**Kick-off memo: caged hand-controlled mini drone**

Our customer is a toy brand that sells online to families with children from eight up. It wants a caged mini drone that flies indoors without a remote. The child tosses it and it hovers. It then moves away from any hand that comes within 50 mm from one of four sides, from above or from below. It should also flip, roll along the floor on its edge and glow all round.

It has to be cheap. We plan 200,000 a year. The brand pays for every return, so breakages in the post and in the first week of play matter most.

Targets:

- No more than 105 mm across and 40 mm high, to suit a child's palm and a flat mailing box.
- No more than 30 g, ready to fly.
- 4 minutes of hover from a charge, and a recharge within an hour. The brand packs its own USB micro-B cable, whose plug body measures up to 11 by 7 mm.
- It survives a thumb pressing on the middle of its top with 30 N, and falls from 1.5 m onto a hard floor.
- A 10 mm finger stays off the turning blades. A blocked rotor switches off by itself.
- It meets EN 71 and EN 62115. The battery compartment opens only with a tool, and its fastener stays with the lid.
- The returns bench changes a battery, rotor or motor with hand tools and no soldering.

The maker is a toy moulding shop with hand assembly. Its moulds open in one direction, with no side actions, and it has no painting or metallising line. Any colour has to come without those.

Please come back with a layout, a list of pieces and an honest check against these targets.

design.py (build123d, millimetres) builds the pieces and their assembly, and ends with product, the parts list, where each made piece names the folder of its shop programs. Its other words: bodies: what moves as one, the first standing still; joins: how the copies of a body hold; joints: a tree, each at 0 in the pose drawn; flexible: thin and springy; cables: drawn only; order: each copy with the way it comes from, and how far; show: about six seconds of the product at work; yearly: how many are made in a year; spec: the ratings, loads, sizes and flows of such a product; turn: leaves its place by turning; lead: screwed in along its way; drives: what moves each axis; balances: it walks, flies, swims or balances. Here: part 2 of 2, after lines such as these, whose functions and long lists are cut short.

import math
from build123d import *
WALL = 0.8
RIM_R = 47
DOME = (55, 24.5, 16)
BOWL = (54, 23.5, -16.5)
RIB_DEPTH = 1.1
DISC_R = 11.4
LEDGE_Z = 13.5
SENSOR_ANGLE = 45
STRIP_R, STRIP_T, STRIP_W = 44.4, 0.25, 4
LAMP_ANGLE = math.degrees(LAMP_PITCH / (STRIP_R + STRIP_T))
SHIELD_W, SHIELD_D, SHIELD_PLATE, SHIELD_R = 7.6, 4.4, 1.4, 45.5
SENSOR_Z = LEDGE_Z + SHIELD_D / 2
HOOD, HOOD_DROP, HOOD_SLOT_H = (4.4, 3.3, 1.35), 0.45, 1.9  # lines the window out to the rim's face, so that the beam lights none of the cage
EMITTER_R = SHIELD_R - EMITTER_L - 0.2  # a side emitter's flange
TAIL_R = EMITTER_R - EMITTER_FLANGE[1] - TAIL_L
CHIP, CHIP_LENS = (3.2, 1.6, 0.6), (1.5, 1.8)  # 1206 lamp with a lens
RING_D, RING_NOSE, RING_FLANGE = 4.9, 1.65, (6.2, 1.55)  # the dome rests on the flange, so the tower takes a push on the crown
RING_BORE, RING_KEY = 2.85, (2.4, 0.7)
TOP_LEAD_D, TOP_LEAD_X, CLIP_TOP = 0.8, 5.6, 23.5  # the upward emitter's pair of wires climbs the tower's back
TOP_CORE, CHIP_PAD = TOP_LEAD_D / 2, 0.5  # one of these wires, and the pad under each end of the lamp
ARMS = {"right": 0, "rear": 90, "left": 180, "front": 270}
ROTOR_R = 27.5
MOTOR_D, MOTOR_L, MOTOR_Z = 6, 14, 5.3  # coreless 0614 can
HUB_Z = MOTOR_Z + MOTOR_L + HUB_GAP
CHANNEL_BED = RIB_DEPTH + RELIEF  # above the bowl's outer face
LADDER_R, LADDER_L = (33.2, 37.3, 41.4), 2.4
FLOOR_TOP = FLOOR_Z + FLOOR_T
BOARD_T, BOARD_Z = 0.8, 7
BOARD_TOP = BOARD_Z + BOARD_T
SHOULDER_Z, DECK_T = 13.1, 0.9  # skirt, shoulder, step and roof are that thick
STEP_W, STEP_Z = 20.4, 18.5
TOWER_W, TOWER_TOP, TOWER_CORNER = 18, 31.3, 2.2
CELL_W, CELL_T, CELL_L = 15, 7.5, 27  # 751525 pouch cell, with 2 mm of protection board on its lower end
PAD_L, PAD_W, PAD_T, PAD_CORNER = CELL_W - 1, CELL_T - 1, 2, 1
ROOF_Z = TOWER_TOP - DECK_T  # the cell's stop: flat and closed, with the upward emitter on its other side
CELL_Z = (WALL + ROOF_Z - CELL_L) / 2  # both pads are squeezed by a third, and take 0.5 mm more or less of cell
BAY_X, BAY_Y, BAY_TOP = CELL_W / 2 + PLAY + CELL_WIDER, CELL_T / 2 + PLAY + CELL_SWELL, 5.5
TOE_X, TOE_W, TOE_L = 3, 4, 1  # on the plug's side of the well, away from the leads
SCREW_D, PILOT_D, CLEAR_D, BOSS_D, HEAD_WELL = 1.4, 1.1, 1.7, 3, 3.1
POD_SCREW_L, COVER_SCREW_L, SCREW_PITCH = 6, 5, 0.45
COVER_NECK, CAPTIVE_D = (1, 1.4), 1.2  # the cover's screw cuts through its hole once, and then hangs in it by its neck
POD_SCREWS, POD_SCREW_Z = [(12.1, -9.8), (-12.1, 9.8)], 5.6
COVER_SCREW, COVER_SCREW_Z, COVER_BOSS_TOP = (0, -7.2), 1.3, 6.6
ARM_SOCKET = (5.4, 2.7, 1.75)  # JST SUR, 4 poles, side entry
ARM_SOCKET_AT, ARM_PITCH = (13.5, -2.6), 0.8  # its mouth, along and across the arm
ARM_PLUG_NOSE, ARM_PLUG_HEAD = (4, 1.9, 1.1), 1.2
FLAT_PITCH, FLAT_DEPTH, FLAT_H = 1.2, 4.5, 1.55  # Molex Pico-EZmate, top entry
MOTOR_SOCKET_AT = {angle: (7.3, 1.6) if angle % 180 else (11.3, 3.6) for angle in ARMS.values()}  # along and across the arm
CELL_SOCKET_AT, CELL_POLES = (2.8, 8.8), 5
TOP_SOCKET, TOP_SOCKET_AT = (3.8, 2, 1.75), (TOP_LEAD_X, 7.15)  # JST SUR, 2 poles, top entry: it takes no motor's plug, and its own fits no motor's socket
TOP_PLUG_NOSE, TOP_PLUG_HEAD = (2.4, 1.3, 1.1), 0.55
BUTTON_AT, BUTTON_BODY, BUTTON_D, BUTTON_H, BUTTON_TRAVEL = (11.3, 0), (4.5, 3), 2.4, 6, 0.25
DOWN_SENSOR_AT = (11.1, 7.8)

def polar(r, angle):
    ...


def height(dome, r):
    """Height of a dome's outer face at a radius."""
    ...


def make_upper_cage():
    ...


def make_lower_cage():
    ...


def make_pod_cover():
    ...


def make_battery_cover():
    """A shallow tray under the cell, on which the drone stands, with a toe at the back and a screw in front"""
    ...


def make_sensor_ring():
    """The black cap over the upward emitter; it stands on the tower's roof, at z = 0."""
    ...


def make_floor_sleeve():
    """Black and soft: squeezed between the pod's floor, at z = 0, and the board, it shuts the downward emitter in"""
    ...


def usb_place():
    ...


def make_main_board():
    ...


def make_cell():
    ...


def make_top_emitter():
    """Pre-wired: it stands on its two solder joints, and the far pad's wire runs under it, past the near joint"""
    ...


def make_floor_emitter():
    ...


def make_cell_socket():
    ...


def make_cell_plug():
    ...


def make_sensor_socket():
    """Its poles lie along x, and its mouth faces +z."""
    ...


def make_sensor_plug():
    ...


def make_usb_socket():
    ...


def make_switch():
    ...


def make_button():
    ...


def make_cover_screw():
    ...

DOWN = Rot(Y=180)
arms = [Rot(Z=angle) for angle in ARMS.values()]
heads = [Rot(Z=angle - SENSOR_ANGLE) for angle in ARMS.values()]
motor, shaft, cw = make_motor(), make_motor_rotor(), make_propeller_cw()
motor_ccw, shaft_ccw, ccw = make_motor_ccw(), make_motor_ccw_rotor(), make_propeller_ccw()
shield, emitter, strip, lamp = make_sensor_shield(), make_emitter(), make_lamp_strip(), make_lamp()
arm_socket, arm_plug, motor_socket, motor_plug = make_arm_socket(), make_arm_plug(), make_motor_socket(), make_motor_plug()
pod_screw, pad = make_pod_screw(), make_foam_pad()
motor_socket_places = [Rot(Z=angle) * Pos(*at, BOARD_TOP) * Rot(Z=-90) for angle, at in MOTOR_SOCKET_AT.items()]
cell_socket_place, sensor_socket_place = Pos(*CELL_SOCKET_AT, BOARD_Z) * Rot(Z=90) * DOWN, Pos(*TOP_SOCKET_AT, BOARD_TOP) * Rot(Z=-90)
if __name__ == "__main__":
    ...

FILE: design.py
    assembly = Compound(children=[
        Location() * make_lower_cage(),  # Lower cage-1
        Location() * make_upper_cage(),  # Upper cage-1
        Location() * make_pod_cover(),  # Pod cover-1
        Location() * make_battery_cover(),  # Battery cover-1
        *[arm * Pos(ROTOR_R, 0, MOTOR_Z) * motor for arm in arms[0::2]],  # Motor
        *[arm * Pos(ROTOR_R, 0, MOTOR_Z) * shaft for arm in arms[0::2]],  # Motor rotor
        *[arm * Pos(ROTOR_R, 0, MOTOR_Z) * motor_ccw for arm in arms[1::2]],  # Motor CCW
        *[arm * Pos(ROTOR_R, 0, MOTOR_Z) * shaft_ccw for arm in arms[1::2]],  # Motor CCW rotor
        *[Pos(way * ROTOR_R, 0, HUB_Z) * Rot(Z=90) * cw for way in (1, -1)],  # Propeller CW
        *[Pos(0, way * ROTOR_R, HUB_Z) * Rot(Z=90) * ccw for way in (1, -1)],  # Propeller CCW
        *[arm * Pos(0, 0, LEDGE_Z) * strip for arm in arms],  # Lamp strip
        *[arm * Rot(Z=n * LAMP_ANGLE) * Pos(STRIP_R + STRIP_T, 0, LEDGE_Z + STRIP_W / 2) * lamp for arm in arms for n in (-1, 0, 1)],  # LED
        *[head * Pos(SHIELD_R, 0, SENSOR_Z) * Rot(Y=-90) * Rot(Z=180) * shield for head in heads],  # Sensor shield
        *[head * Pos(EMITTER_R, 0, SENSOR_Z) * Rot(Y=90) * emitter for head in heads],  # Emitter
        Pos(0, 0, TOWER_TOP) * make_top_emitter(),  # Top emitter-1
        Pos(0, 0, TOWER_TOP) * make_sensor_ring(),  # Sensor ring-1
        Pos(*DOWN_SENSOR_AT, BOARD_Z) * DOWN * make_floor_emitter(),  # Floor emitter-1
        Pos(*DOWN_SENSOR_AT, FLOOR_TOP) * make_floor_sleeve(),  # Floor sleeve-1
        Pos(0, 0, BOARD_Z) * make_main_board(),  # Main board-1
        *[arm * Pos(*ARM_SOCKET_AT, BOARD_TOP) * arm_socket for arm in arms],  # Arm socket
        *[arm * Pos(*ARM_SOCKET_AT, BOARD_TOP) * arm_plug for arm in arms],  # Arm plug
        *[place * motor_socket for place in motor_socket_places],  # Motor socket
        *[place * motor_plug for place in motor_socket_places],  # Motor plug
        cell_socket_place * make_cell_socket(),  # Cell socket-1
        cell_socket_place * make_cell_plug(),  # Cell plug-1
        sensor_socket_place * make_sensor_socket(),  # Sensor socket-1
        sensor_socket_place * make_sensor_plug(),  # Sensor plug-1
        Pos(0, 0, BOARD_Z) * usb_place() * DOWN * make_usb_socket(),  # USB socket-1
        Pos(*BUTTON_AT, BOARD_Z) * DOWN * make_switch(),  # Switch-1
        Pos(*BUTTON_AT, BOARD_Z) * DOWN * make_button(),  # Button-1
        Pos(0, 0, CELL_Z) * make_cell(),  # Cell-1
        *[Pos(0, 0, z) * pad for z in (WALL, ROOF_Z - PAD_T)],  # Foam pad
        *[Pos(x, y, POD_SCREW_Z) * DOWN * pod_screw for x, y in POD_SCREWS],  # Pod screw
        Pos(*COVER_SCREW, COVER_SCREW_Z) * DOWN * make_cover_screw(),  # Cover screw-1
    ])


def lead(d, colour, points, turn=0):
    """A wire on the frame through these points, turned about the middle by an arm's angle."""
    spots = [Vector(p).rotate(Axis.Z, turn) for p in points]
    steps = [(b - a).normalized() for a, b in zip(spots, spots[1:])]
    ways = [steps[0], *((a + b).normalized() for a, b in zip(steps, steps[1:])), steps[-1]]
    return {"d": d, "finish": f"{colour} plastic", "through": [["frame", [round(v, 2) for v in p], [round(v, 3) for v in w]] for p, w in zip(spots, ways)]}


def over_bowl(r, angle, lift):
    """A point above the ribs of the lower cage."""
    return (*polar(r, angle), height(BOWL, r) + RIB_DEPTH + lift)


def motor_leads(turn, colours):
    """From a motor's plug along the inner channel to the foot of its can."""
    (x, y), z, can = MOTOR_SOCKET_AT[turn], BOARD_TOP + 1, ROTOR_R - MOTOR_D / 2
    route = lambda pin, side: [(x + FLAT_DEPTH / 2, pin, z), (x + FLAT_DEPTH / 2 + 1.7, y + side, z + 0.2), (18, y / 2 + side, z + 0.2), (20.3, side, 7.7), (22, side, 6),
                               (can - 0.9, side, MOTOR_Z - 0.2), (can + 1.2, side, MOTOR_Z - 0.2)]
    return [lead(0.5, colour, route(y + way * FLAT_PITCH / 2, way * 0.26), turn) for way, colour in zip((1, -1), colours)]


def arm_leads(turn):
    """One arm's harness, from its plug to its own emitter and lamp strip."""
    x, y, z = ARM_SOCKET_AT[0] + ARM_PLUG_HEAD, ARM_SOCKET_AT[1], BOARD_TOP + ARM_SOCKET[2] / 2
    on_diagonal = lambda r, side, high=SENSOR_Z: tuple(Vector(r, side, high).rotate(Axis.Z, -SENSOR_ANGLE))
    in_channel = lambda r, side, lift: (r, side, height(BOWL, r) + CHANNEL_BED + lift)
    strip_end, outer, inner = 1.5 * LAMP_ANGLE - 1.5, y - 1.5 * ARM_PITCH, y + ARM_PITCH / 2
    # The emitter's wires leave its boot to both sides of the stop; they are too short to reach the blades.
    emitter = lead(0.4, "black", [(x, outer, z), (x + 1.3, outer, z), (18.5, -7, 8.2), on_diagonal(24.3, 4.5, 8), on_diagonal(27, 0.5, 11), on_diagonal(28.8, -0.8, 14.6),
                                  on_diagonal(TAIL_R - 1.4, -0.8), on_diagonal(TAIL_R, -0.8)], turn)
    ground = lead(0.4, "black", [on_diagonal(TAIL_R, 0.8), on_diagonal(TAIL_R - 0.6, 0.8), on_diagonal(TAIL_R - 1.9, 2.1), on_diagonal(TAIL_R - 0.6, 3.4), on_diagonal(38, 4.2),
                                 (*polar(42.8, -strip_end - 0.6), SENSOR_Z + 0.8), (*polar(STRIP_R, -strip_end - 0.6), SENSOR_Z + 0.8)], turn)
    # The lamps' three cores pass the socket, go under the lip of the outer channel and follow the rim.
    lamps = lead(0.7, "black", [(x, inner, z), (x + 1.5, inner - 0.1, z), (22.5, -3.6, 8.2), (ROTOR_R, -4.8, 7.8), (30.4, -4, 8.9), in_channel(31.9, -2.2, 2.1), in_channel(33, -0.8, 2),
                                in_channel(34.3, -0.1, 1.3), in_channel(35.8, 0, 0.7), in_channel(LADDER_R[1], 0, 0.6), in_channel(39, 0, 0.7), in_channel(40.6, -0.1, 1.2),
                                (41.8, -1.4, 12.9), over_bowl(42.5, -6, 1.5), over_bowl(42.7, -14, 0.7), over_bowl(42.7, -LAMP_ANGLE, 1), (*polar(42.7, -32), 14.2),
                                (*polar(43.2, 1.3 - strip_end), 15.1), (*polar(STRIP_R, -strip_end), SENSOR_Z - 0.3)], turn)
    return [emitter, ground, lamps]


def cell_leads():
    """Two wires a pole and the thermistor's. They loop beside the plug, clear of its face and of the cover's toe, and pass under the bridge"""
    x, z, bend, turn_x = CELL_SOCKET_AT[0] - FLAT_DEPTH / 2, BOARD_Z - 1.4, 1.6, -3.7
    wires = []
    for k, colour in enumerate(("red", "red", "yellow", "black", "black")):
        y, end_x, low = CELL_SOCKET_AT[1] + (k - 2) * FLAT_PITCH, turn_x + 1.6 + 0.65 * k, z - 2 * bend
        loop = [(turn_x - bend * math.sin(math.radians(a)), y - k * a / 400, z - bend + bend * math.cos(math.radians(a))) for a in range(0, 181, 45)]
        wires.append(lead(0.6, colour, [(x, y, BOARD_Z - 1), (x - 1.2, y, z), *loop, (end_x, BAY_Y + 0.6, low + 0.2), (end_x, CELL_T / 2, low + 0.3)]))
    return wires


def top_leads():
    """Two wires side by side, from the plug on the board out through the shoulder, up the tower's back and over its roof, each to its own end of the upward emitter"""
    (x, y), z, core, bend = TOP_SOCKET_AT, BOARD_TOP + TOP_SOCKET[2] + TOP_PLUG_HEAD, TOP_CORE, 1.4
    slit, step, tower, roof = STEP_W / 2 + 0.7, STEP_W / 2 + core, TOWER_W / 2 + core - 0.2, TOWER_TOP + core / 2
    quarter = [polar(bend, angle) for angle in range(0, 91, 15)]
    route = [*((x, slit - bend + v, z + 2 * bend - u) for u, v in quarter), (x, slit, SHOULDER_Z + 0.5), (x, step, STEP_Z), (x, tower + 0.2, STEP_Z + 2.5), (x, tower, CLIP_TOP),
             (x - 0.5, tower, TOWER_TOP - 3), (x - 1.8, tower - 0.1, roof - 0.3), (1.6, 7.2, roof + 0.1), (0.1, 5.2, roof), (0, RING_FLANGE[0] / 2 + RING_KEY[1], roof)]
    pads = {1: (0, CHIP[0] / 2, roof), -1: (0, CHIP_PAD - CHIP[0] / 2, roof)}  # anode, cathode
    rise = lambda way: [(x + way * core / 2 * v / bend, y + way * ARM_PITCH / 2 + bend - u, z + v) for u, v in quarter]
    return [lead(core, "black", [*rise(way), *(Vector(p) + (way * core / 2, 0, 0) for p in (*route, pad))]) for way, pad in pads.items()]


def copies(piece, count=4):
    return [f"{piece}-{k + 1}" for k in range(count)]


def by_arm(clockwise, anticlockwise):
    return [f"{piece}-{k}" for k in (1, 2) for piece in (clockwise, anticlockwise)]


UP, BELOW = [0, 0, 1], [0, 0, -1]
PROPELLERS = by_arm("Propeller CW", "Propeller CCW")
ROTORS = list(zip(ARMS, ARMS.values(), by_arm("Motor", "Motor CCW"), by_arm("Motor rotor", "Motor CCW rotor"), PROPELLERS))
SOCKETS = [*copies("Arm socket"), *copies("Motor socket"), "Sensor socket-1", "Cell socket-1"]
SHELL_COLOUR = "#f012b4 plastic"  # moulded in colour
MOTOR = "coreless DC motor 0614, {}, 3.7 V 2 W, 65000 rpm without load, 1 mm shaft, sintered bushes, with {} leads"
MOTOR_CW, MOTOR_CCW = MOTOR.format("clockwise", "red and blue"), MOTOR.format("anticlockwise", "white and black")
STRIP = "flexible LED strip WS2812B-2020, 4 mm wide, 50 LEDs a metre, cut to 3 LEDs, 3.7 to 5.3 V, 0.15 W"
CHIP_EMITTER = "infrared LED 1206 with lens, 940 nm, 1.3 V 20 mA"
FLAT_SOCKET, FLAT_PLUG = "Molex Pico-EZmate socket 78171-000{0}, {0} poles, 2.5 A each", "Molex Pico-EZmate plug 78172-000{0}, {0} poles, 2.5 A each"
SWITCH = "tactile switch 4.5 x 4.5 x 6 SMD, 12 V 50 mA"
SCREW_FINISH = "zinc steel"
HEAD_TILT = 12  # a side sensor goes in hood first, and its tail is then lowered in front of the stop


def rotor_turns(turns):
    """Neighbouring rotors run against each other."""
    return {f"{name} rotor": 360 * n * (1 if angle % 180 else -1) for (name, angle), n in zip(ARMS.items(), turns)}


product = {
    "name": "Caged hand-controlled mini drone",
    "yearly": 200000,
    "pieces": {
        "Lower cage": {"folder": "lower_cage", "material": "PP", "finish": SHELL_COLOUR},
        "Upper cage": {"folder": "upper_cage", "material": "PP", "finish": SHELL_COLOUR},
        "Pod cover": {"folder": "pod_cover", "material": "PP", "finish": SHELL_COLOUR},
        "Battery cover": {"folder": "battery_cover", "material": "PP", "finish": SHELL_COLOUR},
        "Propeller CW": {"folder": "propeller_cw", "material": "PP", "finish": "#2a2d33 plastic"},
        "Propeller CCW": {"folder": "propeller_ccw", "material": "PP", "finish": "#2a2d33 plastic"},
        "Sensor ring": {"folder": "sensor_ring", "material": "PP", "finish": "black plastic"},
        "Sensor shield": {"folder": "sensor_shield", "material": "PP", "finish": "black plastic"},
        "Floor sleeve": {"folder": "floor_sleeve", "material": "TPE", "finish": "black rubber"},
        "Foam pad": {"folder": "foam_pad", "material": "foam", "finish": "black foam"},
        "Main board": {"folder": "main_board", "material": "FR4", "finish": "green plastic"},
        "Motor": {"bought": MOTOR_CW, "material": "steel", "finish": "nickel", "grams": 1.35},
        "Motor rotor": {"bought": MOTOR_CW, "material": "copper", "finish": "copper", "grams": 0.3},  # its shaft is steel
        "Motor CCW": {"bought": MOTOR_CCW, "material": "steel", "finish": "nickel", "grams": 1.35},
        "Motor CCW rotor": {"bought": MOTOR_CCW, "material": "copper", "finish": "copper", "grams": 0.3},
        "Cell": {"bought": "lithium polymer pouch cell 751525, 3.7 V 200 mAh 25C, with protection board, thermistor and leads", "material": "aluminium", "finish": "aluminium", "grams": 5.6},
        "Emitter": {"bought": "infrared LED 3 mm, 940 nm, 1.3 V 20 mA, pre-wired, with black heat-shrink", "material": "epoxy", "finish": "#20242e plastic", "grams": 0.12},
        "Top emitter": {"bought": f"{CHIP_EMITTER}, pre-wired", "material": "epoxy", "finish": "#20242e plastic", "grams": 0.04},
        "Floor emitter": {"bought": CHIP_EMITTER, "material": "epoxy", "finish": "#20242e plastic", "grams": 0.01},
        "Lamp strip": {"bought": STRIP, "material": "polyimide", "finish": "black plastic", "grams": 0.18, "flexible": True},
        "LED": {"bought": STRIP, "material": "epoxy", "finish": "white plastic", "grams": 0.01},
        "Arm socket": {"bought": "JST SUR socket SM04B-SURS-TF, 4 poles, 0.5 A", "material": "PA6", "finish": "white plastic", "grams": 0.03},
        "Arm plug": {"bought": "JST SUR plug 04SUR-32S, 4 poles, 0.5 A", "material": "PA6", "finish": "white plastic", "grams": 0.02},
        "Motor socket": {"bought": FLAT_SOCKET.format(2), "material": "PA6", "finish": "black plastic", "grams": 0.03},
        "Motor plug": {"bought": FLAT_PLUG.format(2), "material": "PA6", "finish": "white plastic", "grams": 0.03},
        "Cell socket": {"bought": FLAT_SOCKET.format(CELL_POLES), "material": "PA6", "finish": "black plastic", "grams": 0.06},
        "Cell plug": {"bought": FLAT_PLUG.format(CELL_POLES), "material": "PA6", "finish": "white plastic", "grams": 0.06},
        "Sensor socket": {"bought": "JST SUR socket BM02B-SURS-TF, 2 poles, 0.5 A", "material": "PA6", "finish": "white plastic", "grams": 0.02},
        "Sensor plug": {"bought": "JST SUR plug 02SUR-32S, 2 poles, 0.5 A", "material": "PA6", "finish": "white plastic", "grams": 0.01},
        "USB socket": {"bought": "USB micro-B socket Wuerth 614105150721, upright, through-hole, 5 V 1 A", "material": "steel", "finish": "nickel", "grams": 0.25},
        "Switch": {"bought": SWITCH, "material": "PA6", "finish": "black plastic", "grams": 0.1},
        "Button": {"bought": SWITCH, "material": "PA6", "finish": "black plastic", "grams": 0.03},
        "Pod screw": {"bought": f"TAPPING {SCREW_D}x{POD_SCREW_L}", "finish": SCREW_FINISH},
        "Cover screw": {"bought": f"captive cross-head tapping screw {SCREW_D} x {COVER_SCREW_L}, necked to {COVER_NECK[0]} mm", "material": "steel", "finish": SCREW_FINISH, "grams": 0.08,
                        "threads": [{"male": True, "d": SCREW_D, "pitch": -SCREW_PITCH, "from": [0, 0, -COVER_NECK[1]], "to": [0, 0, -COVER_SCREW_L]}]},
    },
    "bodies": {"frame": ["Lower cage-1"], **{f"{name} rotor": [shaft, propeller] for name, _, _, shaft, propeller in ROTORS}, "button": ["Button-1"]},
    "joins": [
        ["Upper cage-1", "Lower cage-1", "snap"],
        *[[motor, "Lower cage-1", "press"] for _, _, motor, _, _ in ROTORS],
        *[[propeller, shaft, "press"] for _, _, _, shaft, propeller in ROTORS],
        *[[emitter, shield, "press"] for emitter, shield in zip(copies("Emitter"), copies("Sensor shield"))],
        ["Sensor ring-1", "Pod cover-1", "press"],
        *[[part, "Main board-1", "solder"] for part in (*SOCKETS, "USB socket-1", "Switch-1", "Floor emitter-1")],
        *[[socket.replace("socket", "plug"), socket, "press"] for socket in SOCKETS],
        *[[lamp, f"Lamp strip-{k // 3 + 1}", "solder"] for k, lamp in enumerate(copies("LED", 12))],
        *[[pad, "Cell-1", "glue"] for pad in copies("Foam pad", 2)],  # self-adhesive
    ],
    "joints": [
        *[{"name": f"{name} rotor", "type": "hinge", "on": "frame", "moves": f"{name} rotor", "at": [*polar(ROTOR_R, angle), HUB_Z], "axis": UP} for name, angle in ARMS.items()],
        {"name": "button", "type": "slide", "on": "frame", "moves": "button", "at": [*BUTTON_AT, BOARD_Z - BUTTON_H], "axis": UP, "range": [0, BUTTON_TRAVEL]},
    ],
    # Direct drives: 17,500 rpm a volt, 0.74 ohm. The cage takes a fifth of the thrust, and cell, protection and plug have 0.15 ohm.
    # Hover: 34,000 rpm, 0.35 mN m and 0.8 A a motor, at 0.7 to 0.8 of full throttle. Full throttle: 44 g on a full cell (42,000 rpm, 0.55 mN m, 1.2 A), 38 g at half charge, 36 g near its end.
    "drives": [{"joint": f"{name} rotor", "by": [motor, shaft], "rated": 0.00035, "peak": 0.00055, "speed": 42000 * 6, "brake": False} for name, _, motor, shaft, _ in ROTORS],
    "balances": True,
    # Rails:
    #   VBAT   3.7 V from the cell, 2.5 A in a hover and 5 A at most, through two contacts a pole of the socket BT1: motors, regulator, lamp switch.
    #          The shunt R22 lies in the cell's return. U1 reads it through the amplifier U10 as each motor is switched on, ramps the throttle,
    #          and drops all gates within 50 ms when one motor takes over 2 A; a jammed one takes about 4 A.
    #   +3V0   from the regulator U3, 60 mA: controller U1, inertial sensor U2, emitters.
    #   VLAMP  4 V from the step-up converter U9 behind the switch Q5, 0.15 A: lamp strips.
    #   VEYE   VLAMP behind the filter R17 and C12, 3 mA: receivers U5 (down), U6 (up), U7 (rear) and U8 (front), each at an open window, and the amplifier U10.
    #   VBUS   5 V from the USB socket J7, 0.3 A: charger U4, which watches the cell's thermistor; U1 blocks flight while it charges.
    # Right, rear, left and front arm each have:
    #   a motor on its own plug, J11 to J14: two wires, low-side transistor Q1 to Q4 with diode D1 to D4, 1.2 A at full power; no brake and no encoder;
    #   a harness on a keyed plug, J1 to J4: VLAMP, data and ground for the lamp strip, and one wire from U1 through R5 to R8 for the side emitter,
    #   which returns to that strip's ground pad.
    # The upward emitter hangs on J6 (R9), whose plug is like no other; the downward one stands on the board (R10).
    # The button SW1 wakes U1 and is the stop: U1 drops all four gates, and R1 to R4 hold them low.
    "cables": [
        *[wire for angle in ARMS.values() for wire in (*motor_leads(angle, ("white", "black") if angle % 180 else ("red", "blue")), *arm_leads(angle))],
        *cell_leads(),
        *top_leads(),
    ],
    "order": [
        {"put": ["Lower cage-1"]},
        # A motor comes with its plug on; its leads slide down the socket's slit.
        *[{"put": [motor, shaft], "from": UP, "travel": 20} for _, _, motor, shaft, _ in ROTORS],
        # An arm's strip, sensor and plug hang together by their wires, and on no other arm's.
        *[{"put": [strip, *copies("LED", 12)[3 * k:3 * k + 3]], "from": UP, "travel": 10} for k, strip in enumerate(copies("Lamp strip"))],
        *[step for (name, angle), shield, emitter in zip(ARMS.items(), copies("Sensor shield"), copies("Emitter")) for way in [angle - SENSOR_ANGLE] for step in (
            {"group": f"{name} sensor", "steps": [{"put": [shield]}, {"put": [emitter], "from": [*polar(-1, way), 0], "travel": 8}]},
            {"put": [f"@{name} sensor"], "turn": {"at": [*polar(SHIELD_R, way), LEDGE_Z + SHIELD_D], "axis": [*polar(1, way + 90), 0], "angle": HEAD_TILT},
             "path": [[*polar(-HOOD[2], way), 0.1], [0, 0, 12]]})],
        {"put": ["Floor sleeve-1"], "from": UP, "travel": 12},
        {"group": "controller", "steps": [
            {"put": ["Main board-1"]},
            {"put": SOCKETS[:-1], "from": UP, "travel": 8},
            {"put": ["Cell socket-1", "USB socket-1", "Floor emitter-1"], "from": BELOW, "travel": 8},
            {"put": ["Switch-1", "Button-1"], "from": BELOW, "travel": 8}]},
        {"put": ["@controller"], "from": UP, "travel": 25},
        *[{"put": [plug], "path": [[*polar(2.5, angle), 0], [0, 0, 18]]} for plug, angle in zip(copies("Arm plug"), ARMS.values())],
        {"put": [*copies("Motor plug"), "Sensor plug-1"], "from": UP, "travel": 18},
        {"put": ["Pod cover-1"], "from": UP, "travel": 20},  # the upward emitter lies outside meanwhile, its lead under the cover's slit
        {"put": copies("Pod screw", 2), "from": BELOW, "travel": 12},
        {"put": ["Top emitter-1"], "from": UP, "travel": 6},
        {"put": ["Sensor ring-1"], "from": UP, "travel": 6},
        {"put": PROPELLERS, "from": UP, "travel": 18},
        {"put": ["Upper cage-1"], "from": UP, "travel": 25},
        {"group": "battery", "steps": [{"put": ["Cell-1"]}, {"put": ["Foam pad-2"], "from": UP, "travel": 5}]},
        {"put": ["@battery"], "from": BELOW, "travel": 34},
        {"put": ["Cell plug-1"], "from": BELOW, "travel": 10},
        {"put": ["Foam pad-1"], "from": BELOW, "travel": 5},
        {"put": ["Battery cover-1"], "path": [[0, -TOE_L - 0.1, 0], [0, 0, -8]]},
        {"put": ["Cover screw-1"], "from": BELOW, "travel": 8, "lead": SCREW_PITCH, "at": [*COVER_SCREW, COVER_SCREW_Z]},  # it taps its way through the cover into the boss
    ],
    "show": [
        {"move": {"button": BUTTON_TRAVEL}, "seconds": 0.3},
        {"move": {"button": 0}, "light": True, "seconds": 0.3},
        {"move": rotor_turns((2, 2, 2, 2)), "seconds": 1.2},
        {"move": rotor_turns((8, 8, 8, 8)), "seconds": 1.6, "steady": True},
        {"move": rotor_turns((14, 12, 14, 12)), "seconds": 1.3, "steady": True},
        {"move": rotor_turns((21, 16, 19, 16)), "seconds": 1.3, "steady": True},
    ],
    "spec": {
        "size": [2 * RIM_R, 2 * RIM_R, TOWER_TOP + RING_FLANGE[1] + RING_NOSE],
        "grams": 27, "volts": 3.7, "watts": 8.6, "run_hours": 0.07,
        "loads": [*({"on": motor, "newtons": 0.14, "way": UP, "at": [*polar(ROTOR_R, angle), HUB_Z]} for _, angle, motor, _, _ in ROTORS),  # full thrust
                  {"on": "Upper cage-1", "newtons": 30, "way": BELOW, "at": [DISC_R / 2, 0, height(DOME, DISC_R / 2)]}],  # a thumb's full push
    },
}
